**Two-armed paper handling robot**

**Who needs it and why**
- Print finishers, whose operators lift, air and square heavy stacks by hand all day.
- The robot takes a batch from the stack by two opposite corners, twists and airs it, and lays it in the jogger.
- Every customer's cell is laid out differently. Stacks arrive unsquared, so the robot must find the corners itself.

**The work**
- Sheets up to 636 x 939 mm; batches up to 50 sheets of 450 g/m², 25 mm thick.
- Worst-case load: 12 kg at each grip.
- One batch every 12 s, two shifts a day.
- Each arm reaches at least 1,250 mm from its upright axis to the wrist, for grips 800 to 1,200 mm above the floor.
- Each hand turns at least 180° either way.
- If power or air fails, the arms stay where they are and the paper stays gripped.

**Fitting in**
- Floor space: 600 x 600 mm under each arm, supply cables apart. Floors may be 15 mm out of level across that width.
- No more than 600 kg in all.
- Servo cabinets stand apart and are supplied separately: three-phase 200 V, 24 V for auxiliaries.
- Shop air at 5 bar through a 3/8 inch pipe thread, at most 250 l/min for each hand.

**Surroundings**
- Paper dust, spray powder and static; sheets cling together.
- IP54.
- No lead or hose may catch the sheets.

**Making and price**
- 50 robots a year, made to order.
- A premium product: uptime counts for more than price, and the customer's fitter must be able to service it with hand tools.
- The maker is a small machine builder. Moulds and dies would not pay back, and its milling spindles are too short for a deep seat beside a high wall.

---

**What a batch asks of each hand**

Fifty sheets weigh 50 × 0.636 × 0.939 × 0.45 = 13.4 kg, so a hand normally carries 6.7 kg. The 12 kg case sets the peak torques. The sheets' diagonal is 1,134 mm, and both hands must keep the corners' distance while they tilt and twist.

**Choices that shape the cell**

| Question | Chosen | Alternative, and why it loses |
|---|---|---|
| Arm | six axes | Four axes with an upright quill: cannot tilt a corner |
| Stand | one pedestal for each arm | A common frame: about 2.4 m long, and fixed to one cell layout |
| Hand's leads | through hollow R and T axes | A hose outside: half a turn at 60 mm radius needs 190 mm of slack beside the sheets |
| Clamp | servo and ball screw | Air cylinder: 750 N at 5 bar needs a 44 mm bore, and a lock to hold when air fails |

The pedestals stand 1,930 mm apart along the cell and 615 mm across it, which is 2,026 mm between axes.

**Reach and height**

The shoulder lies 155 mm out. The lower arm is 614 mm, and the elbow-to-wrist line is √(200² + 640²) = 670 mm. Stretched, the wrist is 1,440 mm from axis S.

With the hand hanging, the grip is 153 mm below the wrist's centre, so the wrist works between 953 and 1,353 mm. A 675 mm pedestal puts the shoulder at 1,125 mm, near the middle of that band. Reach at the upper end is 155 + √(1,284² − 228²) = 1,419 mm, and slightly more at the lower.

**Torque against drives**

The hand's pieces come to about 4 kg, centred some 145 mm from axis T and 125 mm ahead of B; the total mass allows 7.5 kg for it. The grip is 290 mm beside T. Link masses are estimates.

| Axis | Static need at 12 kg, N m | Rated / peak |
|---|---|---|
| L | (12 × 1.61 + 4 × 1.47) × 9.81 = 247, plus about 335 for the links | 495 / 1,237 |
| U | (12 × 1.00 + 4 × 0.86) × 9.81 = 151, plus about 90 | 245 / 612 |
| R, B | √(2.3² + 4.1²) kg m × 9.81 ≈ 46 | 23 / 69, 24 / 51 |
| T | (12 × 0.29 + 4 × 0.145) × 9.81 = 40 | 14 / 42 |

S carries no gravity load about its upright axis, and has 275 / 825 N m. In the worst attitude 12 kg is therefore a short hold. B and T have almost nothing left for acceleration.

With 6.7 kg and T upright, R or B holds 25 N m, slightly over rated. With the empty return as half the cycle, the average is √((25² + 6²)/2) = 18 N m. T stays within its rating up to 34° of tilt. To carry 12 kg in any attitude, the drives of L, R, B and T must be rated for at least 582, 46, 46 and 40 N m, with peak torque to spare and a wider belt on T. Larger wrist motors, and a larger reducer for B, thicken elbow, forearm and wrist, so L and U must then be worked out again. U's 241 N m, on estimated masses, already come within 2% of its rating.

**Three big joints**

S, L and U use bought cycloidal reducers, 121, 121 and 108 to 1, whose main bearings carry the next link. L's peak torque puts 1,237 / 0.033 / 6 = 6.2 kN of shear on each carrier screw. At 0.12 friction that needs 52 kN of preload, within an M14 of class 12.9.

Motor S stands inside the turret. That leaves a 39 mm trough round the reducer, where the 32 mm harness rolls as S turns. The seats of carrier, seal and motor would lie deep beside the turret's cheek, out of our spindles' reach. They are turned in a separate steel hub, which goes in from below with twelve M8.

**A wrist with a hole through it**

R and T each have a 50 mm bore, lined to 45 and 46 mm for the leads, so both use hypoid rings round a hollow shaft, 75 and 45 to 1. B has no passage and takes a flat strain wave unit, 80 to 1. Motors B and T lie across the forearm, 260 and 321 mm behind axis B, and drive by belts. A motor on T's own axis would close the bore.

R's crossed roller bearing and rear ball bearing are 135 mm apart. With 12 kg 0.73 m ahead of the front one, plus hand and forearm, about 140 N m of bending puts 1.0 kN on the rear bearing and, with the weight, 1.3 kN on the front one. Only the front one locates the shaft; the rear outer ring has 0.5 mm to float.

The hand's leads have some 760 mm to twist in. A soft limit of ±200° on T gives 263° a metre, against 360° for torsion cable.

**Holding paper without marking it**

The ball screw pushes 94 mm from the jaw's pivot and the pad sits at 206 mm. The rated 70 N m gives 340 N at the pad and 750 N in the 1.3 kN screw. If the sagging batch pulls sideways with its half weight, 66 N, doubled for acceleration, two paper faces at 0.25 friction need 264 N. At 12 kg they need 471 N, so the jaw must then close with 471 × 0.206 = 97 N m, within its 120 N m peak and 69 N m on average if it is open for half the cycle. Whether that marks the paper has to be tested, and so have screw life and motor heating, as the average is barely under the rated 70 N m.

The pad swivels 15°, which keeps it flat on up to about 30 mm of paper; the mouth opens to about 70 mm. The finger tapers to a 1.2 mm edge to enter the stack. A 3D sensor finds the corner. An ioniser feeds eight 0.8 mm nozzles: 4.0 mm² at 5 bar absolute and a discharge coefficient of 0.75 passes about 180 l/min.

**Materials and making**

| Pieces | Material | Process, and what it asks |
|---|---|---|
| Pedestal | S235 | Laser, bending, welding; stress relieved, then the top milled from 25 to 22 mm for a flat seat |
| Pedestal panels, turret covers, connector plate | DC01 | Laser; flat pieces only |
| Base, turret | cast iron | Sand casting: 1.5° draft, 2.5 mm stock. Their weight does not load L |
| Lower arm, elbow, forearm, wrist housing, dome, gear cover | A356-T6 | Sand casting; light, because L lifts them |
| Turret hub | C45 | Turning, drilling |
| R shaft, flange, stubs, spur gears | 42CrMo4 | Turning; gears hobbed |
| Forearm covers, wrist cap, gear lid, R's retainer and bearing carrier | 6061-T6 | Milling or turning |
| Hand's bracket, frame, deck and finger; jaw | 6061-T6; 7075-T6 | Milling, anodised |
| Pad, inlay, gaskets | NBR | Cut from sheet |

Sand patterns suit 100 arms a year. The lower arm's walls thicken toward its windows, where the open section must take torsion.

**Leads and dust**

A 36 mm conduit climbs the lower arm, clamped at mid-height, with free bows of 500 and 420 mm that only bend. A second loop rolls inside the elbow barrel. The hand's leads cross the wrist's fork in a 20 mm sleeve. A lip seal closes the 3 mm gap under the turret, and gaskets and a grommet close the forearm.

**Building and servicing**

1. Level the pedestal on four M16 jacks and anchor it. The anchors lie inside the column, reached through its panels.
2. Set the base, with reducer S in it, on its dowel and diamond pin. Add the turret, reducer L, the lower arm, reducer U and the elbow, with their motors.
3. Fit the R shaft, forearm and motor R, then the bench-built wrist, motors B and T and belts. The harness is laid and tied down as the arm is built, from the base up.
4. Screw on the hand.

Motors B and T unplug under covers held by twelve M4 screws each. Grease ports are outside.

**Check against the brief**

The model that follows has neither the stronger drives nor the wider belt on T that 12 kg in any attitude needs. They hold up its release.

| Target | Verdict |
|---|---|
| Sheet size, 25 mm batch | Met: flat grip to about 30 mm; paper slip to be tested |
| 12 kg at each grip | Missed as a continuous load: static hold within peak torque only, and on B and T not surely: with a hand of the allowed 7.5 kg they would need 52 and 45 N m against 51 and 42. 2.9 kg is continuous in any attitude |
| 12 s cycle, two shifts | To be tested, with motor heating |
| Reach and heights | Met: 1,419 mm at the worst height, against 1,250 mm |
| Hand turns 180° | Met: 200° |
| Hold on power or air failure | Not shown: all seven motors of each arm have brakes, but their torque must still be specified, then tested. At 12 kg T's must hold up to 40 / 45 = 0.89 N m; its motor is rated 0.48. On B, T and jaw a belt lies between brake and load, and if it breaks the hand swings or the batch drops. Whether the load's side needs brakes too is open, and must be settled before release. The manual must have these belts changed well within their tested life, and keep everyone clear of a raised hand until it is propped |
| Floor space | Met, within 600 x 600 mm: 460 x 532 mm with gland; the arm's main plug overhangs the back, which makes 550 x 532 mm |
| 15 mm out of level | Met: jacks give 22 mm |
| 600 kg | Met by estimate: 2 × (150 + 7.5 + 110) = 535 kg |
| 200 V and 24 V supply, 3/8 inch air | Met: 200 V motors, 24 V brakes and hand devices, Rc 3/8 inlet |
| 250 l/min | Met by calculation: 180 |
| Finding corners, parting charged sheets | To be tested |
| IP54 | To be tested; the hand's ball screw lies open to dust and first needs a cover |
| No lead catches sheets | To be tested: the sleeve, the conduit bows and the leads and tubes on the hand are exposed. Guards must be added wherever a sheet can reach them |
| Hand-tool service | Met for covers, motors B and T and grease; open for the mesh of the hypoid gears. A fitter can't grind shims, so spare gears are marked with their measured mounting distances and come with shims in steps of 0.05 mm. Each housing must be measured and marked too, which isn't in the model yet. The difference of the two distances gives the shim to within 0.05 / 2 = 0.025 mm, half of the mesh's play; whether the measuring errors fit in the rest must be worked out. T's pinion comes out only once its bonded spur gear has been warmed and drawn off: a miss, unless flat and screw can be shown to hold that gear unbonded |
| Price | Not costed |

The weakest points are wrist torque and T's 6 mm belt. At 12 kg that belt pulls 40 / (45 × 0.65) / 0.0115 = 119 N, so the wider one must be sized from its maker's tables before a life test.

design.py (build123d, millimetres) builds the pieces and their assembly, and ends with product, the parts list, where each made piece names the folder of its shop programs. Its other words: bodies: what moves as one, the first standing still; joins: how the copies of a body hold; joints: a tree, each at 0 in the pose drawn; loops: pins that close a linkage; couples: gears, screws, belts and cables; cables: drawn only; order: each copy with the way it comes from, and how far; show: about six seconds of the product at work; stands: false if it is held, hung or bolted down; mounted: what a wall, door or bench holds; yearly: how many are made in a year; spec: the ratings, loads, sizes and flows of such a product; drives: what moves each axis; tools: tool points with their payload; tolerances: datums, sizes and fits that matter, by piece. Part 1 of 5:

FILE: design.py
"""Paper handling robot: two six-axis hollow-wrist arms on pedestals, each with a servo clamp hand."""

import math
from bisect import bisect
from collections import defaultdict, namedtuple
from contextlib import contextmanager
from functools import cache
from itertools import accumulate

from build123d import *


# ---- Skeleton. On every link x points forward, y to the left and z up, as the arm stands with all axes at zero.
SHOULDER = (155, 450)
LOWER_ARM, ELBOW_RISE, FOREARM, WRIST = 614, 200, 640, 100
PEDESTAL_L, PEDESTAL_W, PEDESTAL_H = 450, 490, 675
STATIONS = {"left": (0, 0, 0), "right": (1930, -615, 180)}  # x, y and heading of each pedestal
POSES = {"left": (-49.8, 7.3, -63.6, 2.8, -55.9, 1), "right": (58.6, 36.2, -28.4, 52.6, -26.2, 76.2)}
RANGES = {"S": (-170, 170), "L": (-90, 155), "U": (-85, 150), "R": (-200, 200), "B": (-150, 150), "T": (-455, 455)}
JAW_ANGLE, JAW_RANGE = 9.5, (-6, 16)
RATIOS = {"S": 121, "L": 121, "U": 108, "R": 75, "B": 80, "T": 45}

# ---- Shop sizes
STOCK, DRAFT, LEAD_IN = 2.5, 1.5, 0.5  # machining stock and draft of castings; chamfer at every seat
SLIP, WIDE_SLIP, BOND = 0.03, 0.14, 0.03  # off an h7 pilot, off a cover's large spigot; room for retaining compound
EDGE_BREAK = 0.3  # on the cut edges that a hand meets
NIP = 0.2  # gap under a cap or ring that clamps a bearing's ring
MARK, GREASE_WAY = 1.2, 6  # depth of a home mark; bore of a grease passage
ADDENDUM, MESH_PLAY = 1, 0.05  # of the hypoid teeth: the gears are drawn to their pitch surfaces, and the housings clear their tips
BUFFER, OVERRUN = (25, 12), 3  # the stops' buffers, which are met so many degrees beyond an axis's range
PITCH = {3: 0.5, 4: 0.7, 5: 0.8, 6: 1, 8: 1.25, 10: 1.5, 14: 2, 16: 2}
CLEAR = {3: 3.4, 4: 4.5, 5: 5.5, 6: 6.6, 8: 9, 10: 11, 14: 16.5, 16: 18}
CAP_HEAD = {3: (5.5, 2.5), 4: (7, 3), 5: (8.5, 4), 6: (10, 5), 8: (13, 6), 10: (16, 8), 14: (21, 12), 16: (24, 14)}  # ISO 4762: head, key
BUTTON_HEAD = {3: (5.7, 1.65, 2), 4: (7.6, 2.2, 2.5), 5: (9.5, 2.75, 3)}  # ISO 7380: head, height, key
LOW_HEAD = {5: (9, 1.5, 3), 6: (10, 1.5, 3)}  # ultra low head socket screws: head, height, key


def around(circle, angles, centre=(0, 0)):
    """Points on a bolt circle."""
    return [(centre[0] + circle / 2 * math.cos(math.radians(a)), centre[1] + circle / 2 * math.sin(math.radians(a))) for a in angles]


def evenly(count, first=0):
    return [first + 360 * k / count for k in range(count)]


def grid(us, vs):
    return [(u, v) for u in us for v in vs]


def rounded(u0, v0, u1, v1, r):
    """The corner circles of a rounded rectangle."""
    return [(u0 + r, v0 + r, r), (u1 - r, v0 + r, r), (u1 - r, v1 - r, r), (u0 + r, v1 - r, r)]


def inset(circles, by):
    return [(u, v, r - by) for u, v, r in circles]


# ---- Servo motors with brake and absolute encoder. ends: of stator, brake and encoder, behind the flange
Motor = namedtuple("Motor", "square pilot pilot_h circle screw shaft shaft_l flange ends")
LARGE = Motor(130, 110, 6, 145, 8, 19, 36, 12, (112, 142, 180))
MEDIUM = Motor(100, 95, 3, 115, 6, 19, 36, 10, (76, 106, 142))
SMALL = Motor(40, 30, 2.5, 46, 4, 8, 25, 5, (58, 82, 100))
CLAMP = Motor(60, 50, 3, 70, 4, 8, 19, 6, (78, 104, 122))
KEY_W, KEY_L, KEY_DEPTH = 6, 22, 3.5  # DIN 6885 key of the 19 mm shafts
FLAT = 0.5  # depth of the flat on the small shafts

# ---- Cycloidal reducers; depths count from the carrier's face
Reducer = namedtuple("Reducer", "case pilot carrier length flange circle angles screw carrier_circle carrier_screw")
LARGE_REDUCER = Reducer(166, 134, 118, 66, (22, 46), 150, [-22.5, -11.25, 0, 11.25, 22.5, 90, 157.5, 168.75, 180, 191.25, 202.5, 225, 247.5, 270, 292.5, 315], 8, 66, 14)
SMALL_REDUCER = Reducer(128, 108, 94, 70, (32, 52), 118, evenly(12, 15), 5, 66, 10)
CARRIER_HOLES, CARRIER_PIN, CARRIER_PIN_ANGLE = evenly(6), (8, 20), 330
[CARRIER_PIN_AT] = around(80, [CARRIER_PIN_ANGLE])
DOWEL_POSITION = 0.015  # the zone of each hole, where two round dowels locate a piece
DIAMOND_PRESS = 0.02  # the pin's shank is p6, in a hole reamed H7
DIAMOND_PLAY, DIAMOND_LAND, DIAMOND_RELIEF = 0.05, 1.8, 1  # the pin's head: its two lands clock the carrier, and let the hole lie 0.1 nearer the pilot or further off
MOTOR_GAP, CARRIER_WALL, CARRIER_PILOT = 38, 16, 6  # from the carrier's face: motor flange, screw heads; depth of its seat
GEAR_SHANK, GEAR_SEAL = 28, (28, 40, 7)
CASE_GRIP, CASE_PILOT = 45, 14  # metal under the case screws of S and L; length of the case's pilot
O_RING, INPUT_SCREW_SEAT = 2, -56

# ---- Base
FOOT, FOOT_T, FOOT_HOLES = 300, 20, grid((-130, 130), (-130, 130))
FOOT_PINS, FOOT_PIN = [(104, -134), (104, 134)], (12, 30)  # a round dowel places the foot, and a diamond pin clocks it
FOOT_RIB, FOOT_RIB_H = [(-140, 104, 4), (-40, 132, 4)], 5  # on both sides, from the connector box to the drum
BASE_PARTING, BASE_H, DRUM_R, DRUM_SEAM = 8, 157, 146, 142
DRUM_INSIDE, BOSS_R, BASE_FLOOR, BASE_POCKET_R = 134, 95, 16, 86.5
DRUM_SEAL_SEAT, DRUM_SEAL_FOOT = (272, 4), 2.5  # rebate in the drum's rim, and the foot of the seal that shuts the gap under the turret
DRUM_LIP_R, DRUM_LIP_W, DRUM_LIP_PRESS = 140, 1.5, 0.5  # its lip: outer radius, width, and how far the turret bends it down
BOX_REAR, BOX_STEP, BOX_W, BOX_NECK = -236, -170, 292, 222
BOX_WINDOW = rounded(-128, 22, 128, 129, 12)
BOX_SCREWS = grid((-136, 136), (19, 131)) + grid((0,), (14, 136))
STOP_POST, LIFTING_POST = (-168, 0), (-204, 82)
S_STOP = rounded(158, -12, 177, 12, 5)
S_CARRIER = 177  # height of reducer S's carrier face
S_CASE = S_CARRIER - LARGE_REDUCER.flange[1]
BASE_SCREWS = around(LARGE_REDUCER.circle, LARGE_REDUCER.angles)
S_INLET, S_INLET_FACE = (-42, 111), -98  # grease inlet of reducer S, piped to the connector plate
SHACKLE_HOLE, SHACKLE_Z = 14, 163

# ---- Turret. Rows: z, x0, x1, y0, y1, fullness
TURRET_UNDER, TURRET_R = 160, 149
TURRET_SHELL = [(167, -136, 180, -138, 143, 2.0), (212, -132, 181, -128, 144, 2.1), (250, -108, 186, -92, 141, 2.4), (290, -52, 199, -70, 135, 2.6),
                (330, 18, 213, -54, 121, 2.8), (358, 72, 222, -43, 92, 2.8), (378, 120, 221, -26, 22, 2.8)]
TURRET_CHEEK = [(160, 185, 15), (277, 222, -100), (*SHOULDER, 92), (85, 300, 20), (82, 188, 15)]
TURRET_WELL = [(0, 0, 70), (98, 14, 30), (128, 46, 30), (52, 78, 44), (-10, 66, 44)]
TURRET_HOLLOW, TURRET_WALL = (S_CARRIER + 41, 348), 14  # heights between which the shell is cored out
TURRET_SCOOP, SCOOP_FLOOR = [(140, -46, 12), (96, -56, 20), (50, -96, 20), (40, -150, 12), (140, -150, 12)], 213
TURRET_VAULT = [(91, TURRET_UNDER - 12), (136, TURRET_UNDER - 12), (136, 184), (120, 204), (91, 204)]  # over the base's cable trough
S_HUB, S_HUB_SEAT, S_HUB_HOLE = (168, 130), 188, 136  # the turned hub of axis S: flange and body; height of its seat in the turret, and the cored hole over it
S_HUB_SCREWS, S_HUB_PIN = around(152, evenly(12, 15)), (76, 0)
S_EXHAUST = 210  # direction of the rib that takes reducer S's grease exhaust through the vault
TURRET_RIB, TURRET_RIB_FACE = [(107, 330, 7), (161, 254, 7)], -54  # across the scoop
LIFTING_TOE = (rounded(93, -152, 128, -120, 4), 196, 213)
LIFTING_SEAT, LIFTING_SCREWS = 222, grid((82, 114), (-116, 156))  # for M10 eye bolts or transport brackets
CHEEK_Y, L_CARRIER = (-34, 24), -14
L_CASE = L_CARRIER - LARGE_REDUCER.flange[1]
TRAY = [(-66, -172.5, 8), (-66, 30, 8), (-150, 72, 22), (-130, -5, 82), (-142, -172.5, 8)]
TRAY_MOUTH = [(-84, -156, 8), (-90, 22, 8), (-147, 66, 9), (-130, -5, 64), (-133, -156, 8)]
TRAY_SIDE = [(-72, 197, 10), (-52, 197, 10), (-52, 290, 10), (-230, 290, 10), (-230, 246, 10), (-146, 216, -20)]
TRAY_SCREWS = [(-70, -168), (-140, -168), (-68, -96), (-170, -98), (-203, -5), (-160, 80), (-72, 32)]
TRAY_END, TRAY_TOP, SIDE_FLOOR, SHEET = -178, 268, -124, 4
HUMP = [(36, 197, 10), (16, 243, 30), (-2, 272, 20), (-66, 250, 18), (-70, 197, 10)]
SIDE_COVER = [(36, 197, 10), (16, 243, 30), (-2, 272, 20), (-70, 298, -30), (-144, 262, 6), (-138, 243, 6), (-70, 197, 10), (-50, 179, -8), (-33, 187, 8), (-16, 179, -8)]
SIDE_MOUTH = [(24, 207, 8), (-2, 268, 12), (-70, 286, -33), (-116, 247, 9), (-66, 207, 8)]
SIDE_SCREWS = [(38, 195), (4, 285), (-58, 263), (-136, 246), (-72, 194)]
CONDUIT_ROOT, CONDUIT_SLOPE = (44, -159, 243), 40
L_STOPS, L_STOP_Y = [(90, 137), (128, 110)], -51  # forward and backward: direction of the lower arm's striking face, and radius
L_EXHAUST, CHEEK_TOP, L_MARK = (SHOULDER[0], -10), SHOULDER[1] + 89, -72

# ---- Lower arm
ARM_PARTING, HUB_R, HUB_CROWN, HUB_TURN = -105, 87, (57, -115), 13.5
HUB_RELIEFS = [(72, 42, 24), (-84, 18, 22)]  # where the arm would run out beside the hub's screws in a thin fin
ARM_ROWS = [(20, -80, 80, -109, -63, 4), (88, -90, 54, -134, -66, 5), (150, -91, 20, -144, -84, 6), (220, -93, 2, -151, -96, 6), (330, -98, -1, -158, -99, 6),
            (430, -94, 4, -155, -99, 6), (500, -80, 22, -148, -93, 6), (560, -67, 44, -136, -84, 5), (612, -58, 56, -126, -78, 4)]
ARM_ROOM = [(104, -62, 12, -124, -90, 3), (150, -70, -3, -129, -101, 3), (220, -79, -12, -134, -108, 4), (330, -85, -14, -139, -111, 4),
            (430, -76, -15, -136, -113, 3), (490, -58, -8, -130, -113, 2.5), (534, -44, 6, -126, -112, 2.5)]  # the walls thicken toward the windows, where the section is open
ARM_GROOVE = [(165, -62, -8, -186, -146, 2.4), (230, -77, -15, -186, -142, 2.4), (330, -80, -18, -190, -147, 2.4), (410, -78, -16, -190, -146, 2.4), (475, -60, -6, -190, -153, 2.4)]
ARM_WINDOWS = [[(-60, 114, 12), (12, 114, 12), (-18, 132, 22), (-50, 132, 22)], [(-52, 492, 12), (-15, 502, 22), (8, 534, 12), (-36, 526, 20)]]
WINDOW_RIBS = [[(-32, 100, 5), (-32, 140, 5)], [(-59, 488, 4), (-49, 532, 4)]]  # on the inner wall, behind the windows
WINDOW_RIB_TOPS = (-106, -120)
TOP_HUB_R, TOP_HUB_FACE = 65.5, -131
TOP_HUB_LUGS = [rounded(-26, LOWER_ARM + 50, -5, LOWER_ARM + 72, 3), [(48, LOWER_ARM - 22, 8), (59, LOWER_ARM - 27, 7)]]
CLAMP_AT, CLAMP_Z, CLAMP_SEAT, CLAMP_FACE, CONDUIT = (-47, -183.5), (244, 332), -166, -207, 36  # saddle and seat each press 0.5 into the conduit's ribs
CLAMP_SCOOP, CLAMP_LEAD = (24, 17), 14  # radius and depth, at both ends of the clamp; how far the conduit runs straight beyond it
CLAMP_BEVEL = (18, 45)  # length and angle, at both ends of its top
CLAMP_SCREWS = grid((CLAMP_AT[0] - 37, CLAMP_AT[0] + 37), (266, 310))
CONDUIT_RUN, CONDUIT_PITCH = [(10, -23, -172), (110, -34, -180), (CLAMP_Z[0] - CLAMP_LEAD, *CLAMP_AT), (CLAMP_Z[1] + CLAMP_LEAD, *CLAMP_AT), (382, -42, -191), (418, -30, -207)], 12  # z, x, y
CONDUIT_BOWS = (500, 420)  # free lengths from turret to clamp and from clamp to dome. They are fixed, and bend to R70 at the least as L and U turn
BELLIES = {"left": ((0.3, -0.9, 0.3), (-0.1, -1, 0.25)), "right": ((0.6, -0.3, -0.2), (-0.6, 0.7, 0.4))}
HUB_PLUG, TOP_PLUG, PLUG = (-1, -39), (-8, LOWER_ARM + 34), 10
HUB_SCREWS = around(LARGE_REDUCER.circle, [a + HUB_TURN for a in LARGE_REDUCER.angles])
STRIKER = [*around(2 * 118, [L_STOPS[0][0]]), *around(2 * 156, [L_STOPS[0][0], L_STOPS[0][0] + 10]), *around(2 * 126, [L_STOPS[1][0]]), *around(2 * 92, [L_STOPS[1][0]])]
STRIKER_FACE = -40
U_STOP, U_LUG, U_STOP_Y = (240, 92), (30, -47.5), -61  # direction and radius; width and top of the lug with both buffers
ARM_FIXTURE = [(-55, 138), (14, 116), (-45, 497), (-12, 494)]  # holes behind the windows, for the machining fixture's screws
FIXTURE_BOSS_R, FIXTURE_BOSS_TOPS = 7, (-77, -70)  # flats for the drill, where the lower two start on a slope

# ---- Elbow housing
ELBOW_Y, U_CARRIER, ELBOW_HUB_R = (-46, 16), -22, 72
U_CASE = U_CARRIER - SMALL_REDUCER.flange[1]
ELBOW_WEB = [(-5, -5, 64), (55, -45, 26), (212, 132, 30), (200, 190, 20), (136, 190, 20), (76, 128, -34), (-42, 46, 28)]
ELBOW_POCKET = [(98, 12, 9), (150, 72, 9), (104, 68, 14)]
WEB_SEAT, WEB_SEAT_TOP, WEB_SEAT_SCREWS = rounded(-55, -44, 8, -18, 8), 84, grid((-46, -1), (-37, -25))  # for the user's equipment
BOX_TAB, BOX_TAB_Y = rounded(89, 236, 130, 265, 4), (-85, -128)  # on the side box, over motor R
BARREL_R, BARREL_X, BARREL_INSIDE = 72, (104, 248), 58
REAR_SEAT, TOP_SEAT = -80, ELBOW_RISE + 78  # the faces for the user's equipment
SIDE_BOX, SIDE_BOX_FACE, DOME_FACE = [(170, 172, 70), (185, 209, 55), (127, 234, 30), (127, 146, 30)], -140, -185
SIDE_BOX_ROOM = [(172, 173, 54), (184, 208, 42), (132, 232, 18), (132, 150, 18)]
DOME_TOP = [(176, 175, 42), (190, 211, 28), (141, 216, 23), (141, 156, 23)]
DOME_SCALLOP = (104, 250, 12)
DOME_SCREWS = [(148, 257), (192, 257), (233, 218), (228, 145), (172, 109), (104, 200)]
DOME_NECK, DOME_NECK_TURN, DOME_NECK_Y, NECK_DEPTH = (100, 96), 48, -162, 70  # the conduit's way in: its mouth, and the slope of its axis
CUFF, CUFF_SCREWS = (54, 44, 14), [(-20, -15), (20, 15)]  # flange and height of the fitting that holds the conduit's end there
BRANCH_AT, BRANCH, BRANCH_WALL = (114, 128), (28, 16), (-8, 8)  # slot under the neck, and the grommet in it, for the leads of motors U and R
BRANCH_LEADS = {"U power": (7.5, -4), "U encoder": (-0.5, -4), "R power": (-7.5, -4), "R encoder": (-4, 3.5)}
R_TAB = 84  # reach of the tab with the home mark of R
BARREL_SCREWS = around(130, (30, 90, 150, 270, 330))
RETAINER_SCREWS = around(126, evenly(8, 22.5))
R_BEARING, R_BEARING_X, R_REAR_BEARING, R_SEAL, R_REAR_SEAL = (90, 106, 8), 238, (60, 78, 10), (95, 110, 7), (56, 68, 6)
R_MOTOR_AT, R_MOTOR_FACE, R_RING = (70, -20), -94, (92, 112, 78)  # hypoid ring: inside, which takes the KM 12 socket; outside; x of its pitch plane
R_PINION_BEARING, R_PINION_SEAT, R_PINION_FACE, R_PINION_TEETH = (15, 35, 11), -58, -74, (-41, -56)  # a pair, back to back; y of their shoulder, the cover's face and the teeth
R_PINION_SEAL, R_SEAL_SEAT = (12, 32, 5), -3  # keeps the grease out of motor R; its back, from the motor's face
R_THREAD_END = R_SEAL_SEAT - R_PINION_SEAL[2] - 0.5
R_PINION_NUT, R_NUT, FLANGE_TIES = (15, 25, 5), (60, 80, 11), around(45, evenly(4))  # lock nuts KM 2 and KM 12; screws of the motor's flange
GEAR_COVER_X, GEAR_COVER_GRIP, R_REAR_X, R_HUB_X, R_KEY = (68, 98), 15, 102, 88, (8, 5, 12)
R_TAIL_X = GEAR_COVER_X[0] - 2
R_REAR_BALL, R_REAR_FLOAT = 5.5, 0.5  # the rear bearing's balls, and the room behind its outer ring: the crossed roller bearing alone locates the shaft
COVER_RIM_HOLES, COVER_RIM_X = (98, 105, 122, 129), 92  # two pairs, for the user's cable clips
R_WINDOW, R_TIE_FLAT = rounded(-16, 134, 16, 200, 12), 31  # where the harness enters the R shaft, and the seat of its tie
PASSAGE, GUIDE_COLLAR = 50, (56, 3)  # clear bore of axes R and T; seat of the cable guide's collar
R_END_CAP, END_CAP_PRESS, END_CAP_WALL = (PASSAGE, 10), 0.25, 2  # shuts the R shaft's rear end

# ---- Forearm
ROOT_X, ROOT_R, FORK_Y, CHEEK_FACE, BELT_FLOOR, MOTOR_FLOOR = 259, 66, 56, 72, 62, 48
ROOT_CONE = [(ROOT_R, ROOT_X + 6), (ROOT_R - 4, ROOT_X + 36), (ROOT_R - 18, ROOT_X + 76), (24, ROOT_X + 116)]
FOREARM_SIDE = [(288, -6, 24), (505, -280, -250), (FOREARM, 0, 57), (450, 17, 60), (280, 61, 16)]
FORK, FORK_X = [(470, 0, 42), (560, 193, 250), (715, -57, 0), (715, 57, 0), (560, -193, 250)], 428
THROAT_X, THROAT_SQUEEZE, SLEEVE_D = 419, 1, 20  # front wall of the motors' chamber; oversize of the grommet in it, round the sleeve of the hand's leads
COVER_SCREWS = [(276, 70), (345, 71), (444, 71), (520, 64), (600, 55.5), (685, 23), (670, -41), (590, -38.5), (520, -24.5), (446, -24), (358, -24), (272, -14)]
COVER_T, COVER_SKIN, COVER_EDGE, COVER_RIM = 6, 2.5, 3, 11
GASKET_T, GASKET_GAP = 1, 0.8  # as cut, and squeezed by a fifth
FOREARM_SCREWS, FOREARM_PIN = around(77, evenly(8, 22.5)), (0, -38.5)
BELT_PITCH, BELT_W, PULLEY_TEETH, PULLEY_L = 3, 6, 24, 10  # HTD 3M
BELTS, MOTOR_Z = {"B": 600, "T": 720, "jaw": 165}, 44
PULLEY_R, BELT_LINE = PULLEY_TEETH * BELT_PITCH / math.tau - 0.38, 5.5
BELT_SPAN = {axis: (length - PULLEY_TEETH * BELT_PITCH) / 2 for axis, length in BELTS.items()}
MOTOR_X = {axis: FOREARM - math.sqrt(BELT_SPAN[axis] ** 2 - MOTOR_Z**2) for axis in "BT"}
SLIDE_SCREWS = grid((-30.5, 30.5), (-11, 11))  # the plate that tensions a belt
STUB_D, STUB_T, STUB_END, STUB_CIRCLE, STUB_TURN = 25, 3, 48, 54, -9
LIFTING_POINTS, LIFTING_TOP = grid((469,), (-56, 56)), 76
FOREARM_FIXTURE = grid((296, 352, 408), (0,))  # holes under the covers, for the machining fixture's screws
SOCKET_AT, SOCKET, SOCKET_LUGS = (352, 2), (18, 16, 13), grid((-9,), (-12, 12))  # the plug of motor B or T, under its cover: where the halves meet, and the size of each
SOCKET_PLAY = 0.2  # round the plug's nose
HAND_HOLES = [rounded(x - 16, -13, x + 16, 15, 8) for x in (SOCKET_AT[0] - 32, SOCKET_AT[0] + 32)]  # in both cheeks, for the leads and their plugs

# ---- Wrist
HEAD_R, HEAD_X, WRIST_Y, WRIST_GAP = 54, (46, 84), 55, (-25, 30)
HUB_OUTSIDE, WAVE_UNIT, WAVE_SCREWS = 98, (90, 66, -36, -50), around(81, evenly(8, 22.5))  # unit: outer ring, inner ring, faces of the outer
CAP_SCREWS, CAP_FRONT = around(116, evenly(4, 45)), 96
T_BEARING, T_BEARING_X, T_SEAL, T_RING = (80, 96, 8), 74, (62, 76, 6), (72, 88, 64)
T_REAR_SEAL, T_REAR_X = (55, 63, 5), 42  # on the flange's tail
FLANGE_BUSH = (46, 54, 4, 8)  # lines the tail, where B bends the hand's leads: bore, lip across and long, spigot
HUB_BOSS, B_PLUGS = (-22, 12, 13), [(-22, 12), (12, 14)]  # inside the right hub
GEAR_MODULE, GEAR_TEETH, IDLER_TEETH, TRAIN_SLOPE = 1, 22, 43, 30
GEAR_Y, GEAR_HUB, IDLER_Y = (41, 45.5), (40.5, 46), (41, 46)
T_PINION_TEETH, T_PINION_SEAT, T_PINION_SHANK = (-30.5, -15), -38, 9  # the teeth span the ring's whole face; y of the bearing pair's shoulder
T_PINION_WAY = 14  # round the shank; it opens 8 wide into the ring gear's room
GEAR_SHAFT, BACKLASH, PINION_BEARING, PINION_TAIL_BEARING = 8, 0.08, (8, 22, 7), (8, 19, 6)
GEAR_BORE = GEAR_SHAFT + BOND
GEAR_SPAN = GEAR_MODULE * (GEAR_TEETH + IDLER_TEETH) / 2
IDLER_AT, PINION_AT = (around(2 * k * GEAR_SPAN, [TRAIN_SLOPE])[0] for k in (1, 2))
LID_SEAT, LID = 46.5, [(0, 0, 33), (*IDLER_AT, 33.5), (*PINION_AT, 18), (*IDLER_AT, 33.5)]
LID_SCREWS, LID_PIN = [(-23, 13), (0, -26.5), (42, -9), (17, 42.5), (42.5, 45)], (-19, -18)
T_PINION_ENDS = (T_PINION_SEAT - 2 * PINION_BEARING[2], GEAR_HUB[1] + PINION_TAIL_BEARING[2])  # outer faces of its bearings
THRUST_SCREW, TAIL_SCREW = 6, 5  # in the T pinion's ends; the first one's head is the shoulder that takes the hypoid's thrust into the matched pair
PINION_CAP_SEAT, PINION_CAP_SCREWS = -50.5, around(29, evenly(3, 10), PINION_AT)
FLANGE_PILOT, FLANGE_SCREWS, FLANGE_PIN = 62, around(56, evenly(8, 22.5)), (0, 28)
RING_SCREWS = around(70, evenly(6))

# ---- Pedestal; its origin lies on axis S, in the arm's mounting face
TOP_T, FOOT_PLATE_T, SHELL_T, SHELL_BEND = 22, 15, 6, 8
TOP_STOCK, JACK_L = 3, 45  # milled off the mounting face after welding; length of the levelling screws
SHELL_WINDOW, PANEL, PANEL_T, PANEL_SCREWS = (268, 560), (320, 616), 2, grid((-145, 145), (-257.5, 0, 257.5))
ANCHORS, JACKS, DUCT = grid((-150, 150), (-170, 170)), grid((-150, 150), (-115, 115)), 200
GLAND = (32, 36, 35)  # M32 x 1.5: thread, spanner, height
GLAND_AT, GLAND_SIDE = (-40, -20), {"left": 90, "right": 270}  # both toward the back of the cell
SUPPLY_LOOPS = {"left": [(-415, 105, 58), (-464, 135, -12), (-420, 185, -121), (-302, 240, -218), (-197, 295, -284), (-90, 362, -335), (5, 362, -355)],
                "right": [(-385, 60, 55), (-400, -20, 5), (-360, -150, -110), (-280, -290, -240), (-180, -375, -325), (-85, -370, -355)]}

# ---- Connector plate; (y, z) on the base
PLATE_OUTLINE, FITTING_HOLE = rounded(-BOX_W / 2, BASE_PARTING, BOX_W / 2, DRUM_SEAM, 4), 20.5
HOOD_AT, AIR_AT, USER_AT, GREASE_AT = (96, 74), (20, 101), (10, 56), (-104, 114)
HOOD_SCREWS, HOOD_WINDOW = grid((-16, 16), (-41.5, 41.5)), (35, 60)  # rectangular connector, size 10B
LID_AT, BATTERY_LID, BATTERY_WINDOW = (-71, 59), (108, 76), (84, 58)
BATTERY_SCREWS, BATTERY_PLUGS = grid((-48, 48), (-32, 32)), [(-13, 9), (5, -13)]
BOARD, BOARD_T, BOARD_CORNER, BOARD_HOLES, BOARD_SPACER = (72, 46), 1.6, 2, grid((-32, 32), (-19, 19)), 15
CELL_PEGS = [(2.4, 0), (19.4, 0)]  # of the battery holder
OUTLET_AT, OUTLET_SCREWS, OUTLET_R, OUTLET_HOLE = (-100, 20), [(-128, 4), (-128, 48)], 23, 28

# ---- The harness's fixings
BOX_FLOOR, EARTH_AT = BOX_STEP - 12, (112, 42)
TROUGH_R, VAULT_R, COIL_R, COIL_X = (BOSS_R + DRUM_INSIDE) / 2, 110, 48, (143, 206)  # the rolling loops of S and R
SADDLE, BUNDLES = (18, 18, 8), {"base": 16, "turret": 16, "dome": 16, "roll": 9, "hand": 9}  # tie saddle; radius of the harness on each
BASE_TIE_ANGLE, VAULT_TIE_ANGLE, TURRET_TIE, HAND_TIE = 150, 140, (-32, 225), (26, 42)
ELBOW_TIE, SIDE_BOX_FLOOR = (192, 152), -66
DOME_LOOP, DOME_LOOP_R, DOME_TIE_ANGLE, DOME_BOSS = (168, 192), 36, -30, -172  # the harness is tied to a boss in the dome, and turns round behind it
[DOME_TIE] = around(2 * DOME_LOOP_R, [DOME_TIE_ANGLE], DOME_LOOP)
SLEEVE, SLEEVE_BELLY = 275, (0, 0.35, 0.9)  # free length of the hand's leads across the fork, which leaves slack for all of B, and the side to which it hangs

# ---- Hand; on the flange, x points down, away from it, and z along the fingers
HAND_Y, BACK_Z, HAND_DEEP, TOP_PLATE, STRUT_Y = 30, (66, 74), 87, (-3, 6), 20
STRUT = [(5, -52, 0), (18, -52, 0), (HAND_DEEP - 10, 53, 10), (HAND_DEEP, BACK_Z[1], 0), (5, BACK_Z[1], 0)]
STRUT_WINDOW = [(10, -15, 4), (62, 57, 4), (62, 62, 4), (10, 62, 4)]
KEY_HOLE, KEY_HOLE_FLAT, KEY_HOLE_LEVELS = 8, 11, (32.5, 67.5)  # the key's way to the flange screws, and the flats on the strut's slope where its drill starts
FRAME_SCREWS, FRAME_PINS = grid((30, 76), (-24.5, 24.5)), [(14, 0), (72, 0)]
PIVOT, SERVO_Z, DECK_X, DECK_Z, NOSE_X, NOSE_Z = (12, 99), 146, (52, 60), (110, 212), 70, 260
SCREW_Z = SERVO_Z + BELT_SPAN["jaw"]
SCREW_LEAD, SCREW_TOP, BLOCK_X, DECK_SCREWS, DECK_PINS = 2, -40, 34, grid((-22, 22), (198,)), grid((-22, 22), (185,))
JOURNAL, THRUST_BEARING, JOURNAL_END = 6, (6, 17, 6), 75
JAW_T, JAW_FORK, JAW_PAD, JAW_HEAD_R, JAW_NECK = 18, (31.1, 39), 206, 25, 9
NUT_X = PIVOT[0] - (SCREW_Z - PIVOT[1]) * math.tan(math.radians(JAW_ANGLE))
NUT_SCREWS, ROLLER, PIVOT_BUSH = around(21, (30, 150, 210, 330)), (5, 10, 6), (8, 10, 9.5)  # cam follower: stud, outside, width
PAD_D, PAD_T, PAD_TILT, SHOE_X, SWIVEL_SCREWS = 46, 3, 15, (17, 20), around(26, evenly(3, 90))  # the pad shuts on the inlay at -5.7 and lies flat on up to 30 of paper
FINGER_TOP, FINGER_Z, FINGER_TIP, FINGER_Y = 48, (217, 266), (63, 339), 27
FINGER_SLOPE = math.degrees(math.atan2(FINGER_TIP[0] - FINGER_TOP, FINGER_TIP[1] - FINGER_Z[1]))
INLAY, INLAY_T = (26, 36), 1.5  # flush with the finger
FINGER_SCREWS, STOP_SCREWS = grid((-15, 15), (228,)), grid((-21, 21), (253,))
STOP_X, STOP_Z, STOP_Y, GALLERY = (30, 39), (222, 248, 266), (13, 34), (43.5, 260)
NOZZLES = [(GALLERY[0], way * (11.5 + 4.5 * k)) for way in (-1, 1) for k in range(4)]
ELBOW_PORT, AIR_LINE, AIR_TUBE, NOZZLE_BORE = (13, 21), 8, 6, 0.8  # the gallery's push-in elbow: height and reach; tubes up to the valve and after it
SENSOR_SCREWS, VALVE_SCREWS, IONISER_SCREWS = grid((57,), (130, 141, 151, 162)), grid((66,), (86, 100)), grid((-18, 18), (81,))
SERVO_SLIDE = 0.3  # room round the servo's pilot: it slides on its four screws to tension the belt
BELT_PORT = (69, 182)  # a screw in the frame's side closes the hole through which the belt's tension is felt


# ---- Features. A face is named by the way it looks ("+y") and its level; (u, v) are the other two coordinates, in the order x, y, z.
Cut = namedtuple("Cut", "kind way level spots sizes frame", defaults=[None])
CUTS = []  # the machined features of the piece that was built last, for its programs


def point(axis, level, u, v):
    return Vector({"x": (level, u, v), "y": (u, level, v), "z": (u, v, level)}[axis[-1]])


def outward(way):
    return point(way, -1 if way[0] == "-" else 1, 0, 0)


def seat(way, level, spot=(0, 0), turn=0):
    """The place of something that stands on a face, its z looking out."""
    return Plane(point(way, level, *spot), point(way, 0, 1, 0), outward(way)).location * Rot(0, 0, turn)


def outline(axis, level, circles):
    """The face that a taut band would enclose round circles (u, v, r), taken counter-clockwise; a negative r is a hollow corner."""
    if len(circles) == 1:
        return Face(Wire.make_circle(circles[0][2], Plane(seat(axis, level, circles[0][:2]))))
    edge = lambda c, a: point(axis, level, c[0] + c[2] * math.cos(a), c[1] + c[2] * math.sin(a))
    pairs = list(zip(circles, circles[1:] + circles[:1]))
    normals = [math.atan2(b[1] - a[1], b[0] - a[0]) - math.acos((a[2] - b[2]) / math.dist(a[:2], b[:2])) for a, b in pairs]
    edges = []
    for k, (a, b) in enumerate(pairs):
        before, after = normals[k - 1], normals[k]
        sweep = (after - before) % math.tau - (math.tau if a[2] < 0 else 0)
        if a[2]:
            edges.append(Edge.make_three_point_arc(edge(a, before), edge(a, before + sweep / 2), edge(a, after)))
        edges.append(Edge.make_line(edge(a, after), edge(b, after)))
    return Face(Wire(edges))


def corners(*spots):
    return [(u, v, 0) for u, v in spots]


def pad(axis, circles, start, end, draft=0, edge=0):
    """An outline extruded from one level to another, with draft and a radius at its far edge."""
    face, run = outline(axis, start, circles), point(axis, end - start, 0, 0)
    face = face if face.normal_at().dot(run) > 0 else -face
    solid = Solid.extrude_taper(face, run, draft) if draft else Solid.extrude(face, run)
    return solid.fillet(edge, solid.faces().sort_by(Axis((0, 0, 0), run))[-1].edges()) if edge else solid


def parted(axis, circles, low, parting, high, edge=0, draft=DRAFT):
    """A cast pad that is widest at the parting."""
    return pad(axis, circles, parting, low, draft, edge).fuse(pad(axis, circles, parting, high, draft, edge))


def spun(profile, place=Location()):
    """A half section of (radius, z) revolved about z."""
    return Solid.revolve(Face(Wire.make_polygon([(r, 0, z) for r, z in profile])), 360, Axis.Z).moved(place)


def stepped(outside, inside=(), chamfer=LEAD_IN):
    """The half section of a turned piece from its steps (diameter, from, to), with every outer corner chamfered."""
    run = lambda steps: [(d / 2, z) for d, *ends in steps for z in ends]
    loop = run(outside) + (run(inside) or [(0, outside[0][1]), (0, outside[-1][2])])[::-1]
    section = []
    for a, b, c in zip(loop[-1:] + loop, loop, loop[1:] + loop):
        sharp = b[0] and (b[0] - a[0]) * (c[1] - b[1]) > (b[1] - a[1]) * (c[0] - b[0]) and min(math.dist(a, b), math.dist(b, c)) > 2 * chamfer > 0
        section += [tuple(q + (p - q) * chamfer / math.dist(n, b) for p, q in zip(n, b)) for n in (a, c)] if sharp else [b]
    return section


def turned(section):
    """The lathe's work on a piece."""
    CUTS.append(Cut("turn", "+z", 0, section, {}))
    with BuildSketch(Plane.XZ) as half:
        Polygon(*section, align=None)
    revolve(half.sketch, Axis.Z)


def sink(way, level, spots, section):
    add([spun(section, seat(way, level, spot)) for spot in spots], mode=Mode.SUBTRACT)


def drill(way, level, spots, d, depth, cbore=None, over=0, ream=False, tip=0.18):
    """Plain holes, which end in the drill's point, tip diameters long. cbore: (diameter, depth); over: how far the metal stands above the level."""
    CUTS.append(Cut("drill", way, level, spots, dict(d=d, depth=depth, cbore=cbore, over=over, ream=ream)))
    mouth = [(cbore[0] / 2, over), (cbore[0] / 2, -cbore[1]), (d / 2, -cbore[1])] if cbore else [(d / 2, over)]
    sink(way, level, spots, [(0, over), *mouth, (d / 2, -depth), (0, -depth - tip * d)])


def spot_face(way, level, spots, d, height):
    CUTS.append(Cut("spot", way, level, spots, dict(d=d, height=height)))
    sink(way, level, spots, [(0, height), (d / 2, height), (d / 2, 0), (0, 0)])


def tap(way, level, spots, size, depth, through=False, over=0):
    """Metric threads; a blind one is drilled three pitches deeper."""
    CUTS.append(Cut("tap", way, level, spots, dict(d=size, depth=depth, through=through, over=over)))
    core, deep = round(size - PITCH[size], 1), depth + 3 * PITCH[size]
    end = [(0, -depth)] if through else [(core / 2, -depth), (core / 2, -deep), (0, -deep - 0.18 * core)]
    sink(way, level, spots, [(0, over), (size / 2, over), (size / 2, -depth), *end])


def bore(way, level, spot, *steps, fits=()):
    """A stepped bore of (diameter, depth), widest first. The diameters in fits are H7 and have a lead-in."""
    CUTS.append(Cut("bore", way, level, [spot], dict(steps=steps, fits=fits)))
    section, top = [(0, 0)], 0
    for d, depth in steps:
        section += ([(d / 2 + LEAD_IN, -top), (d / 2, -top - LEAD_IN)] if d in fits else [(d / 2, -top)]) + [(d / 2, -depth)]
        top = depth
    sink(way, level, [spot], section + [(0, -top)])


def lead_in(way, level, spot, d):
    CUTS.append(Cut("lead-in", way, level, [spot], dict(d=d)))
    sink(way, level, [spot], [(0, 0), (d / 2 + LEAD_IN, 0), (d / 2 - LEAD_IN, -2 * LEAD_IN), (0, -2 * LEAD_IN)])


def skim(way, level, circles, height):
    """Mills a casting down to a level, inside an outline."""
    CUTS.append(Cut("skim", way, level, circles, dict(height=height)))
    add(pad(way, circles, level, level + height * (-1 if way[0] == "-" else 1)), mode=Mode.SUBTRACT)


def home_mark(way, level, start, end):
    """A V-groove. Two of them, one on each link, line up when their axis stands at zero."""
    CUTS.append(Cut("mark", way, level, [start, end], {}))
    add(pad(way, [(*start, MARK + 0.6), (*end, MARK + 0.6)], level + 0.6 * sum(outward(way)), level - (MARK - 0.05) * sum(outward(way)), 45), mode=Mode.SUBTRACT)


@contextmanager
def askew(frame):
    """The features inside are given in another frame."""
    first = len(CUTS)
    with Locations(frame):
        yield
    CUTS[first:] = [cut._replace(frame=frame) for cut in CUTS[first:]]


def on_rim(way, level, centre, r, angle):
    """The place of something on the rim of a hub, its z looking away from the axis."""
    at = point(way, level, *around(2 * r, [angle], centre)[0])
    return Plane(at, outward(way), at - point(way, level, *centre)).location


def spoke(centre, angle):
    """A frame on axis L or U, whose x points out at an angle."""
    return Pos(centre[0], 0, centre[1]) * Rot(0, -angle, 0)


def grease_port(place, size, depth):
    """The thread of a flush plug, and the passage behind it; a long one begins at the size of the thread's core."""
    core = size - PITCH[size]
    wide = depth - 9 * GREASE_WAY if depth > 12 * GREASE_WAY else 0
    with askew(place):
        tap("+z", 0, [(0, 0)], size, size, over=4)
        if wide:
            drill("+z", 0, [(0, 0)], core, wide, tip=0.3)
        if depth:
            drill("+z", -wide, [(0, 0)], min(GREASE_WAY, core), depth - wide)


def buffer_seats(places):
    for place in places:
        with askew(place):
            tap("+z", 0, [(0, 0)], 6, 11)


def blend(builder, solid, radius, within=None):
    """Adds a solid to a casting, with a fillet where the two meet. within: says of an edge's middle whether it gets one."""
    before = builder.part
    add(solid)
    fillet([edge for edge in new_edges(before, solid, combined=builder.part) if not within or within(edge.center())], radius)


def section(z, x0, x1, y0, y1, n, parting):
    """A sculpted link's outline at height z, widest at its parting. n: 2 an ellipse, 6 nearly square."""
    x, half, edges = (x0 + x1) / 2, (x1 - x0) / 2, []
    for deep in (y0 - parting, y1 - parting):
        lean = math.tan(math.radians(2)) * abs(deep)
        turns = [k * math.pi / 400 for k in range(401)]
        rise = [abs(math.sin(t)) ** (2 / n) if 0 < k < 400 else 0 for k, t in enumerate(turns)]
        fine = [Vector(x + (half - lean * r) * math.copysign(abs(math.cos(t)) ** (2 / n), math.cos(t)), parting + deep * r, z) for t, r in zip(turns, rise)]
        run = [0, *accumulate((b - a).length for a, b in zip(fine, fine[1:]))]
        spots = [(bisect(run, s := run[-1] * k / 14) - 1, s) for k in range(1, 14)]
        through = [fine[0], *(fine[i] + (fine[i + 1] - fine[i]) * ((s - run[i]) / (run[i + 1] - run[i])) for i, s in spots), fine[-1]]
        ways = [Vector(-lean, way * deep, 0).normalized() * (run[-1] / 14) for way in (1, -1)]
        edges.append(Edge.make_spline(through, ways, parameters=list(range(15)), scale=False))
    return Wire(edges)


def eased(rows, count):
    """Rows at even steps of their first figure, on curves that pass through the given ones and never overshoot."""
    rates = [[(v - u) / (b[0] - a[0]) for u, v in zip(a, b)] for a, b in zip(rows, rows[1:])]
    slopes = [rates[0], *([2 * p * q / (p + q) if p * q > 0 else 0 for p, q in zip(a, b)] for a, b in zip(rates, rates[1:])), rates[-1]]
    out = []
    for i in range(count):
        z = rows[0][0] + (rows[-1][0] - rows[0][0]) * i / (count - 1)
        k = min(bisect([r[0] for r in rows], z), len(rows) - 1) - 1
        h = rows[k + 1][0] - rows[k][0]
        t = (z - rows[k][0]) / h
        out.append([(1 + 2 * t) * (1 - t) ** 2 * a + t * (1 - t) ** 2 * h * p + t * t * (3 - 2 * t) * b + t * t * (t - 1) * h * q for a, b, p, q in zip(rows[k], rows[k + 1], slopes[k], slopes[k + 1])])
    return out


def sculpted(rows, parting=None, count=16):
    """A smooth solid along z through rows (z, x0, x1, y0, y1, n). Without a parting it is widest in its middle."""
    return Solid.make_loft([section(*r, (r[3] + r[4]) / 2 if parting is None else parting) for r in eased(rows, count)])


# ---- Standard parts and bought units
def shifted(spots, centre):
    return [(u + centre[0], v + centre[1]) for u, v in spots]


def centred(size, r, centre=(0, 0)):
    return rounded(centre[0] - size[0] / 2, centre[1] - size[1] / 2, centre[0] + size[0] / 2, centre[1] + size[1] / 2, r)


def hexagon(across_flats, z0, z1):
    return pad("z", corners(*around(across_flats / math.cos(math.pi / 6), evenly(6))), z0, z1)


def make_ring(bore_d, outside, width, z=0, chamfer=0):
    """Washers, shims, spacers, pads and the rings of bearings."""
    with BuildPart() as ring:
        turned(stepped([(outside, z, z + width)], [(bore_d, z, z + width)] if bore_d else [], chamfer))
    return ring.part


def make_screw(standard, size, length):
    """ISO 4762, ISO 7380 and flat-headed socket screws, and the ISO 4026 set screw."""
    tip = [(0, -length), (0.4 * size, -length), (size / 2, -length + 0.1 * size)]
    if standard == "ISO4762":
        head, key, high = *CAP_HEAD[size], size
        top = [(size / 2, 0), (head / 2, 0), (head / 2, 0.9 * high), (head / 2 - 0.1 * high, high)]
    elif standard == "ISO7380":
        head, high, key = BUTTON_HEAD[size]
        top = [(size / 2, 0), (head / 2, 0), (head / 2, 0.15 * high), (0.42 * head, 0.55 * high), (0.32 * head, 0.84 * high), (0.22 * head, high)]
    elif standard == "low head":
        head, high, key = LOW_HEAD[size]
        top = [(size / 2, 0), (head / 2, 0), (head / 2, 0.8 * high), (head / 2 - 0.2 * high, high)]
    else:
        key, high, top = size / 2, 0, [(size / 2, 0)]
    with BuildPart() as screw:
        turned(tip + top + [(0, high)])
        add(hexagon(key, high - 0.45 * size, high), mode=Mode.SUBTRACT)
    return screw.part


def make_dowel(d, length):
    with BuildPart() as dowel:
        turned(stepped([(d, 0, length)], chamfer=0.1 * d))
    return dowel.part


def make_diamond_pin(d, length, oversize):
    """The round shank, above z = 0, is pressed into a link or bonded into the pedestal; the head is relieved toward +x and -x."""
    waist, half = d - 2 * DIAMOND_RELIEF, length / 2
    land = math.sqrt((d - DIAMOND_PLAY) ** 2 - DIAMOND_LAND**2) / 2
    tip = land * waist / (waist - DIAMOND_LAND)
    with BuildPart() as pin:
        turned(stepped([(d - DIAMOND_PLAY, -half, 0), (d + oversize, 0, half)], chamfer=0.1 * d))
        with BuildSketch():
            Circle(d)
            Polygon((waist / 2, 0), (0, tip), (-waist / 2, 0), (0, -tip), align=None, mode=Mode.SUBTRACT)
        extrude(amount=-half, mode=Mode.SUBTRACT)
    return pin.part


def make_key(width, height, length, square=False):
    """DIN 6885 form A, or the square-ended form B; along z, its underside on x = 0."""
    with BuildPart() as key:
        add(pad("x", centred((width, length), 0, (0, length / 2)) if square else [(0, width / 2, width / 2), (0, length - width / 2, width / 2)], 0, height))
    return key.part


def make_race(bearing, outer):
    """One ring of a bearing (bore, outside, width). Thin section and crossed roller rings meet at the rollers' circle."""
    d, outside, width = bearing
    lip = 0.16 * (outside - d) if d <= 25 else 0.245 * (outside - d)
    return make_ring(d + 2 * lip + 0.2, outside, width, chamfer=0.3) if outer else make_ring(d, d + 2 * lip, width)


def make_floating_race(bearing, ball, outer):
    """One ring of a deep groove bearing whose balls alone hold its outer ring; they are drawn as a band on the inner one"""
    d, outside, width = bearing
    with BuildPart() as race:
        add(make_race(bearing, outer))
        with Locations((0, 0, width / 2)):
            Torus((d + outside) / 4, ball / 2 + (SLIP if outer else 0), mode=Mode.SUBTRACT if outer else Mode.ADD)
    return race.part


def make_lip_seal(d, outside, width):
    """DIN 3760; its open side, at z = 0, faces the grease. The lip is drawn 0.15 into its shaft."""
    r, top = d / 2, outside / 2
    with BuildPart() as seal:
        turned([(top, 0), (top, width), (r + 0.8, width), (r + 0.5, width / 2), (r - 0.15, 1.8), (r + 0.6, 0.6), (r + 2, 0.6), (r + 2, width - 1.6), (top - 1.5, width - 1.6), (top - 1.5, 0)])
    return seal.part


def make_o_ring(reducer):
    with BuildPart() as ring:
        Torus((reducer.pilot - 3 + O_RING) / 2, O_RING / 2)
    return ring.part


def shaft_flat(d, z0, z1):
    return pad("z", corners((d / 2 - FLAT, -d), (d, -d), (d, d), (d / 2 - FLAT, d)), z0, z1)


def motor_body(motor, z0, z1):
    """The large motors are round, the small ones square with their corners relieved for the screws."""
    half = motor.square / 2
    if motor.square >= 100:
        return pad("z", [(0, 0, half - 1)], z0, z1)
    return pad("z", centred((motor.square, motor.square), 3), z0, z1).cut(*[pad("z", [(*spot, 4.2), (spot[0] * 1.4, spot[1] * 1.4, 4.2)], z0, z1) for spot in around(motor.circle, evenly(4, 45))])


def motor_plug(motor, z):
    size = min(0.26 * motor.square + 4, 28)
    return pad("x", centred((size, size * 0.7), 2, (0, z)), motor.square / 2 - 3, plug_height(motor), edge=1)


def plug_height(motor):
    return motor.square / 2 + (14 if motor.square >= 100 else 4)

def make_stator(motor):
    """A servo's flange and wound housing. The shaft points to -z and the plugs to +x."""
    holes, length, half = motor_holes(motor), motor.ends[0], motor.square / 2
    with BuildPart() as stator:
        add(pad("z", centred((motor.square, motor.square), 0.1 * motor.square), 0, motor.flange))
        add(motor_body(motor, motor.flange, length))
        if motor.square >= 100:
            add([pad("z", [(*around(2 * half - 6, [45 + 90 * k + a])[0], 7)], motor.flange, 0.55 * length, edge=2) for k in range(4) for a in (-15, 15)])
        add(pad("z", [(0, 0, (motor.pilot - SLIP) / 2)], -motor.pilot_h, 0))
        add(motor_plug(motor, length - 0.15 * motor.square - 2))
        drill("+z", motor.flange, holes, CLEAR[motor.screw], motor.flange + 1)
        add(pad("z", [(0, 0, 0.28 * motor.square)], motor.flange + 4, length), mode=Mode.SUBTRACT)
        add(pad("z", [(0, 0, motor.shaft / 2 + 0.03)], -motor.pilot_h, length), mode=Mode.SUBTRACT)
    return stator.part


def make_brake(motor):
    """The spring-applied brake, ribbed on the large motors."""
    start, end, _ = motor.ends
    with BuildPart() as brake:
        add(motor_body(motor, start, end))
        if motor.square >= 100:
            with Locations((0, 0, start + 4)), PolarLocations(motor.square / 2, round(motor.square / 3.2)):
                Box(11, 6, end - start, align=(Align.CENTER, Align.CENTER, Align.MIN), mode=Mode.SUBTRACT)
        add(pad("z", [(0, 0, 0.33 * motor.square)], start, start + 7), mode=Mode.SUBTRACT)
        add(pad("z", [(0, 0, motor.shaft / 2 + 0.03)], start, end), mode=Mode.SUBTRACT)
    return brake.part


def make_encoder(motor):
    _, start, end = motor.ends
    with BuildPart() as encoder:
        if motor.square >= 100:
            add(pad("z", [(0, 0, 41)], start, end - 12, 18, 2))
            add(pad("z", centred((44, 40), 8), end - 14, end, 5, 3))
            add(pad("x", centred((18, 14), 2, (0, start + 14)), 25, 48))
        else:
            add([motor_body(motor, start, end), motor_plug(motor, (start + end) / 2)])
        add(pad("z", [(0, 0, 15)], start, start + 12), mode=Mode.SUBTRACT)
    return encoder.part


def make_rotor(motor):
    """Shaft, magnets, brake disc and code disc."""
    stator, brake, _ = motor.ends
    d = motor.shaft
    with BuildPart() as rotor:
        turned(stepped([(d, -motor.shaft_l, motor.flange + 4.1), (0.56 * motor.square - 1, motor.flange + 4.1, stator - 3), (d, stator - 3, stator + 3), (0.66 * motor.square - 2, stator + 3, stator + 6.9),
                        (d, stator + 6.9, brake + 5), (28, brake + 5, brake + 6)], chamfer=0))
        if d > 8:
            add(make_key(KEY_W, KEY_W, KEY_L).moved(key_place(motor)), mode=Mode.SUBTRACT)
            tap("-z", -motor.shaft_l, [(0, 0)], 6, 16)
        else:
            add(shaft_flat(d, -motor.shaft_l, -motor.pilot_h - 2), mode=Mode.SUBTRACT)
    return rotor.part


def key_place(motor):
    return Pos(motor.shaft / 2 - KEY_DEPTH, 0, 3 - motor.shaft_l)


def make_reducer_case(reducer):
    """The pin ring, with the main bearings' outer races and a grease shield. The carrier's face is z = 0, and the motor lies toward +z."""
    near, far = reducer.flange
    end = -reducer.length - 0.5
    with BuildPart() as case:
        turned(stepped([(reducer.carrier + 3, end - 1.5, -far - CASE_PILOT), (reducer.pilot - SLIP, -far - CASE_PILOT, -far), (reducer.case, -far, -near), (reducer.pilot, -near, -8)],
                       [(16, end - 1.5, end), (reducer.carrier + 0.06, end, -8)]))
        add(make_ring(reducer.pilot - 3.05, reducer.case, 2.8, -far - CASE_PILOT / 2 - 1.4), mode=Mode.SUBTRACT)
        if reducer is LARGE_REDUCER:
            tap("-z", -far, around(reducer.circle, reducer.angles), reducer.screw, far - near, through=True)
        else:
            drill("+z", -near, around(reducer.circle, reducer.angles), CLEAR[reducer.screw], far - near)
    return case.part


def make_reducer_carrier(reducer):
    """The carrier with its three crankshafts and their gears."""
    end = -reducer.length
    with BuildPart() as carrier:
        turned(stepped([(reducer.carrier - SLIP, end, 0)], [(reducer.carrier - 12, end, end + 12), (21, end + 12, -10), (GEAR_SHANK + 4, -10, 0)]))
        radius = (reducer.carrier - 12 - 21) / 4
        add([fluted(radius - 0.5, 26, end + 2, end + 12).moved(Pos(*spot)) for spot in around(21 + 2 * radius, evenly(3))])
        tap("+z", 0, around(reducer.carrier_circle, CARRIER_HOLES), reducer.carrier_screw, 18)
        drill("+z", 0, [CARRIER_PIN_AT], CARRIER_PIN[0], CARRIER_PIN[1] / 2 + 1, ream=True)
    return carrier.part


def fluted(radius, teeth, z0, z1):
    """A bought gear, its teeth only hinted at."""
    return pad("z", corners(*[around(2 * radius - 3 * (k % 2), [a])[0] for k, a in enumerate(evenly(2 * teeth))]), z0, z1)


def make_input_gear(reducer):
    top, end = MOTOR_GAP - 8, -reducer.length + 1
    with BuildPart() as gear:
        turned(stepped([(17, end, -6), (GEAR_SHANK, -6, top)], [(11, end, INPUT_SCREW_SEAT), (CLEAR[6], INPUT_SCREW_SEAT, 2), (MEDIUM.shaft + 0.02, 2, top)]))
        add(fluted(10.2, 12, end, end + 10) - pad("z", [(0, 0, 8)], end, end + 10))
        add(pad("z", corners((0, -KEY_W / 2), (12.3, -KEY_W / 2), (12.3, KEY_W / 2), (0, KEY_W / 2)), 4, top), mode=Mode.SUBTRACT)
    return gear.part


def make_hypoid_ring(ring, section, teeth):
    """A lapped face gear about z; its teeth look toward -z."""
    inside, outside, pitch = ring
    with BuildPart() as gear:
        turned(section)
        with Locations((0, 0, pitch)), PolarLocations((inside + outside) / 4, teeth):
            Box(0.75 * (outside - inside), 1.5, 2.5 * ADDENDUM, rotation=(0, 0, 28), mode=Mode.SUBTRACT)
    return gear.part


def make_r_ring_gear():
    inside, outside, pitch = R_RING
    with BuildPart() as gear:
        add(make_hypoid_ring(R_RING, stepped([(outside, pitch, 94), (68, 94, R_REAR_X)], [(inside, pitch, R_HUB_X), (R_REAR_BEARING[0] + 0.02, R_HUB_X, R_REAR_X)]), RATIOS["R"]))
        add(pad("z", corners((0, -R_KEY[0] / 2), (32.7, -R_KEY[0] / 2), (32.7, R_KEY[0] / 2), (0, R_KEY[0] / 2)), R_HUB_X - 1, R_REAR_X), mode=Mode.SUBTRACT)
    return gear.part


def make_t_ring_gear():
    inside, outside, pitch = T_RING
    with BuildPart() as gear:
        add(make_hypoid_ring(T_RING, stepped([(outside, pitch, 72), (85, 72, T_BEARING_X)], [(inside, pitch, 66), (T_REAR_SEAL[0], 66, T_BEARING_X)]), RATIOS["T"]))
        tap("+z", T_BEARING_X, RING_SCREWS, 3, 5)
    return gear.part


def pinion_d(ring, x):
    """The pitch diameter of a hypoid pinion whose axis lies at x."""
    return 2 * (ring[2] - x - MESH_PLAY)


def make_r_pinion():
    """In its motor's coordinates. It runs in its own two bearings, and the motor's flat only turns it. Behind the nut's thread lies the seal's ground land."""
    nose, heel, shoulder = (R_MOTOR_FACE - y for y in (*R_PINION_TEETH, R_PINION_SEAT))
    with BuildPart() as pinion:
        turned(stepped([(pinion_d(R_RING, R_MOTOR_AT[0]), nose, heel), (21, heel, shoulder), (R_PINION_BEARING[0], shoulder, R_THREAD_END), (R_PINION_SEAL[0], R_THREAD_END, R_SEAL_SEAT)], chamfer=0.3))
        add(pad("z", [(0, 0, SMALL.shaft / 2 + 0.01)], -SMALL.shaft_l - 1, 0) - shaft_flat(SMALL.shaft + 0.02, -SMALL.shaft_l - 1, -SMALL.pilot_h - 3), mode=Mode.SUBTRACT)
    return pinion.part


def make_t_pinion():
    """It crosses the head over the flange's tail, with its teeth between its bearings. One screw clamps the matched pair, the other spur gear and tail bearing."""
    (heel, toe), collar = T_PINION_TEETH, GEAR_HUB[0] - 4
    with BuildPart() as pinion:
        turned(stepped([(GEAR_SHAFT, T_PINION_ENDS[0] + NIP, T_PINION_SEAT), (12, T_PINION_SEAT, heel), (pinion_d(T_RING, PINION_AT[0]), heel, toe), (T_PINION_SHANK, toe, collar),
                        (11, collar, GEAR_HUB[0]), (GEAR_SHAFT, GEAR_HUB[0], T_PINION_ENDS[1] - NIP)], chamfer=0.3))
        add(shaft_flat(GEAR_SHAFT, GEAR_HUB[0], T_PINION_ENDS[1]), mode=Mode.SUBTRACT)
        for way, level, size in t_pinion_faces():
            tap(way, level, [(0, 0)], size, 9)
    return pinion.part


def t_pinion_faces():
    return ("-z", T_PINION_ENDS[0] + NIP, THRUST_SCREW), ("+z", T_PINION_ENDS[1] - NIP, TAIL_SCREW)


def make_wave_output():
    """Circular spline and outer ring of the flat strain wave unit; z is the distance from the wrist's middle."""
    outside, inside, back, front = WAVE_UNIT
    with BuildPart() as ring:
        turned(stepped([(70 - SLIP, -back - 3, -back), (outside, -back, -front)], [(30, -back - 3, -back + 0.5), (inside + 0.06, -back + 0.5, -front)]))
        drill("+z", -front, WAVE_SCREWS, CLEAR[3], back - front)
    return ring.part


def make_wave_flexspline():
    with BuildPart() as ring:
        turned(stepped([(WAVE_UNIT[1], 36.6, FORK_Y)], [(46, 36.6, STUB_END - 0.5), (STUB_D + 0.02, STUB_END - 0.5, FORK_Y)]))
        tap("+z", FORK_Y, around(STUB_CIRCLE, evenly(6)), 4, 8)
    return ring.part


def make_wave_generator():
    with BuildPart() as cam:
        turned(stepped([(45.9, 37, GEAR_HUB[1])]))
        add(pad("z", [(0, 0, GEAR_BORE / 2)], 37, GEAR_HUB[1]) - shaft_flat(GEAR_BORE, 37, GEAR_HUB[1]), mode=Mode.SUBTRACT)
    return cam.part


def make_pulley(shaft, driven=False):
    """HTD 3M, with a boss at z = 0 and a set screw on +x. A driven one lacks the outer flange, so that the belt slides on; on the 8 mm shafts the bore is a D."""
    bore_d = shaft + BOND
    with BuildPart() as pulley:
        turned(stepped([(shaft + 2.5, 0, 1), (26, 1, 2), *([(2 * PULLEY_R, 2, PULLEY_L)] if driven else [(2 * PULLEY_R, 2, PULLEY_L - 1), (26, PULLEY_L - 1, PULLEY_L)])], chamfer=0))
        add(pad("z", [(0, 0, bore_d / 2)], 0, PULLEY_L) - (shaft_flat(bore_d, 1, PULLEY_L) if shaft == SMALL.shaft else None), mode=Mode.SUBTRACT)
        with Locations((0, 0, 2)), PolarLocations(PULLEY_R - 0.25, PULLEY_TEETH, 180 / PULLEY_TEETH):
            Cylinder(0.95, PULLEY_L - 3 + driven, align=(Align.CENTER, Align.CENTER, Align.MIN), mode=Mode.SUBTRACT)
        tap("+x", PULLEY_R + 1, [(0, BELT_LINE)], 3, PULLEY_R + 2 - shaft / 2, through=True)
    return pulley.part


def make_belt(axis):
    """Round pulleys at the origin and on +x; the teeth are not drawn."""
    path = [(0, 0, PULLEY_R), (BELT_SPAN[axis], 0, PULLEY_R)]
    with BuildPart() as belt:
        add(pad("z", inset(path, -1.3), -BELT_W / 2, BELT_W / 2))
        add(pad("z", path, -BELT_W, BELT_W), mode=Mode.SUBTRACT)
    return belt.part


def make_slotted_nut(thread, outside, width):
    """DIN 981, self-locking; it bears with its face on z = 0."""
    with BuildPart() as nut:
        turned(stepped([(thread + 0.55 * (outside - thread), 0, 0.2 * width), (outside, 0.2 * width, width)], [(thread, 0, width)], 0.3))
        with PolarLocations(outside / 2, 4, 45):
            Box(4, 3 + outside / 20, 3 * width, mode=Mode.SUBTRACT)
    return nut.part
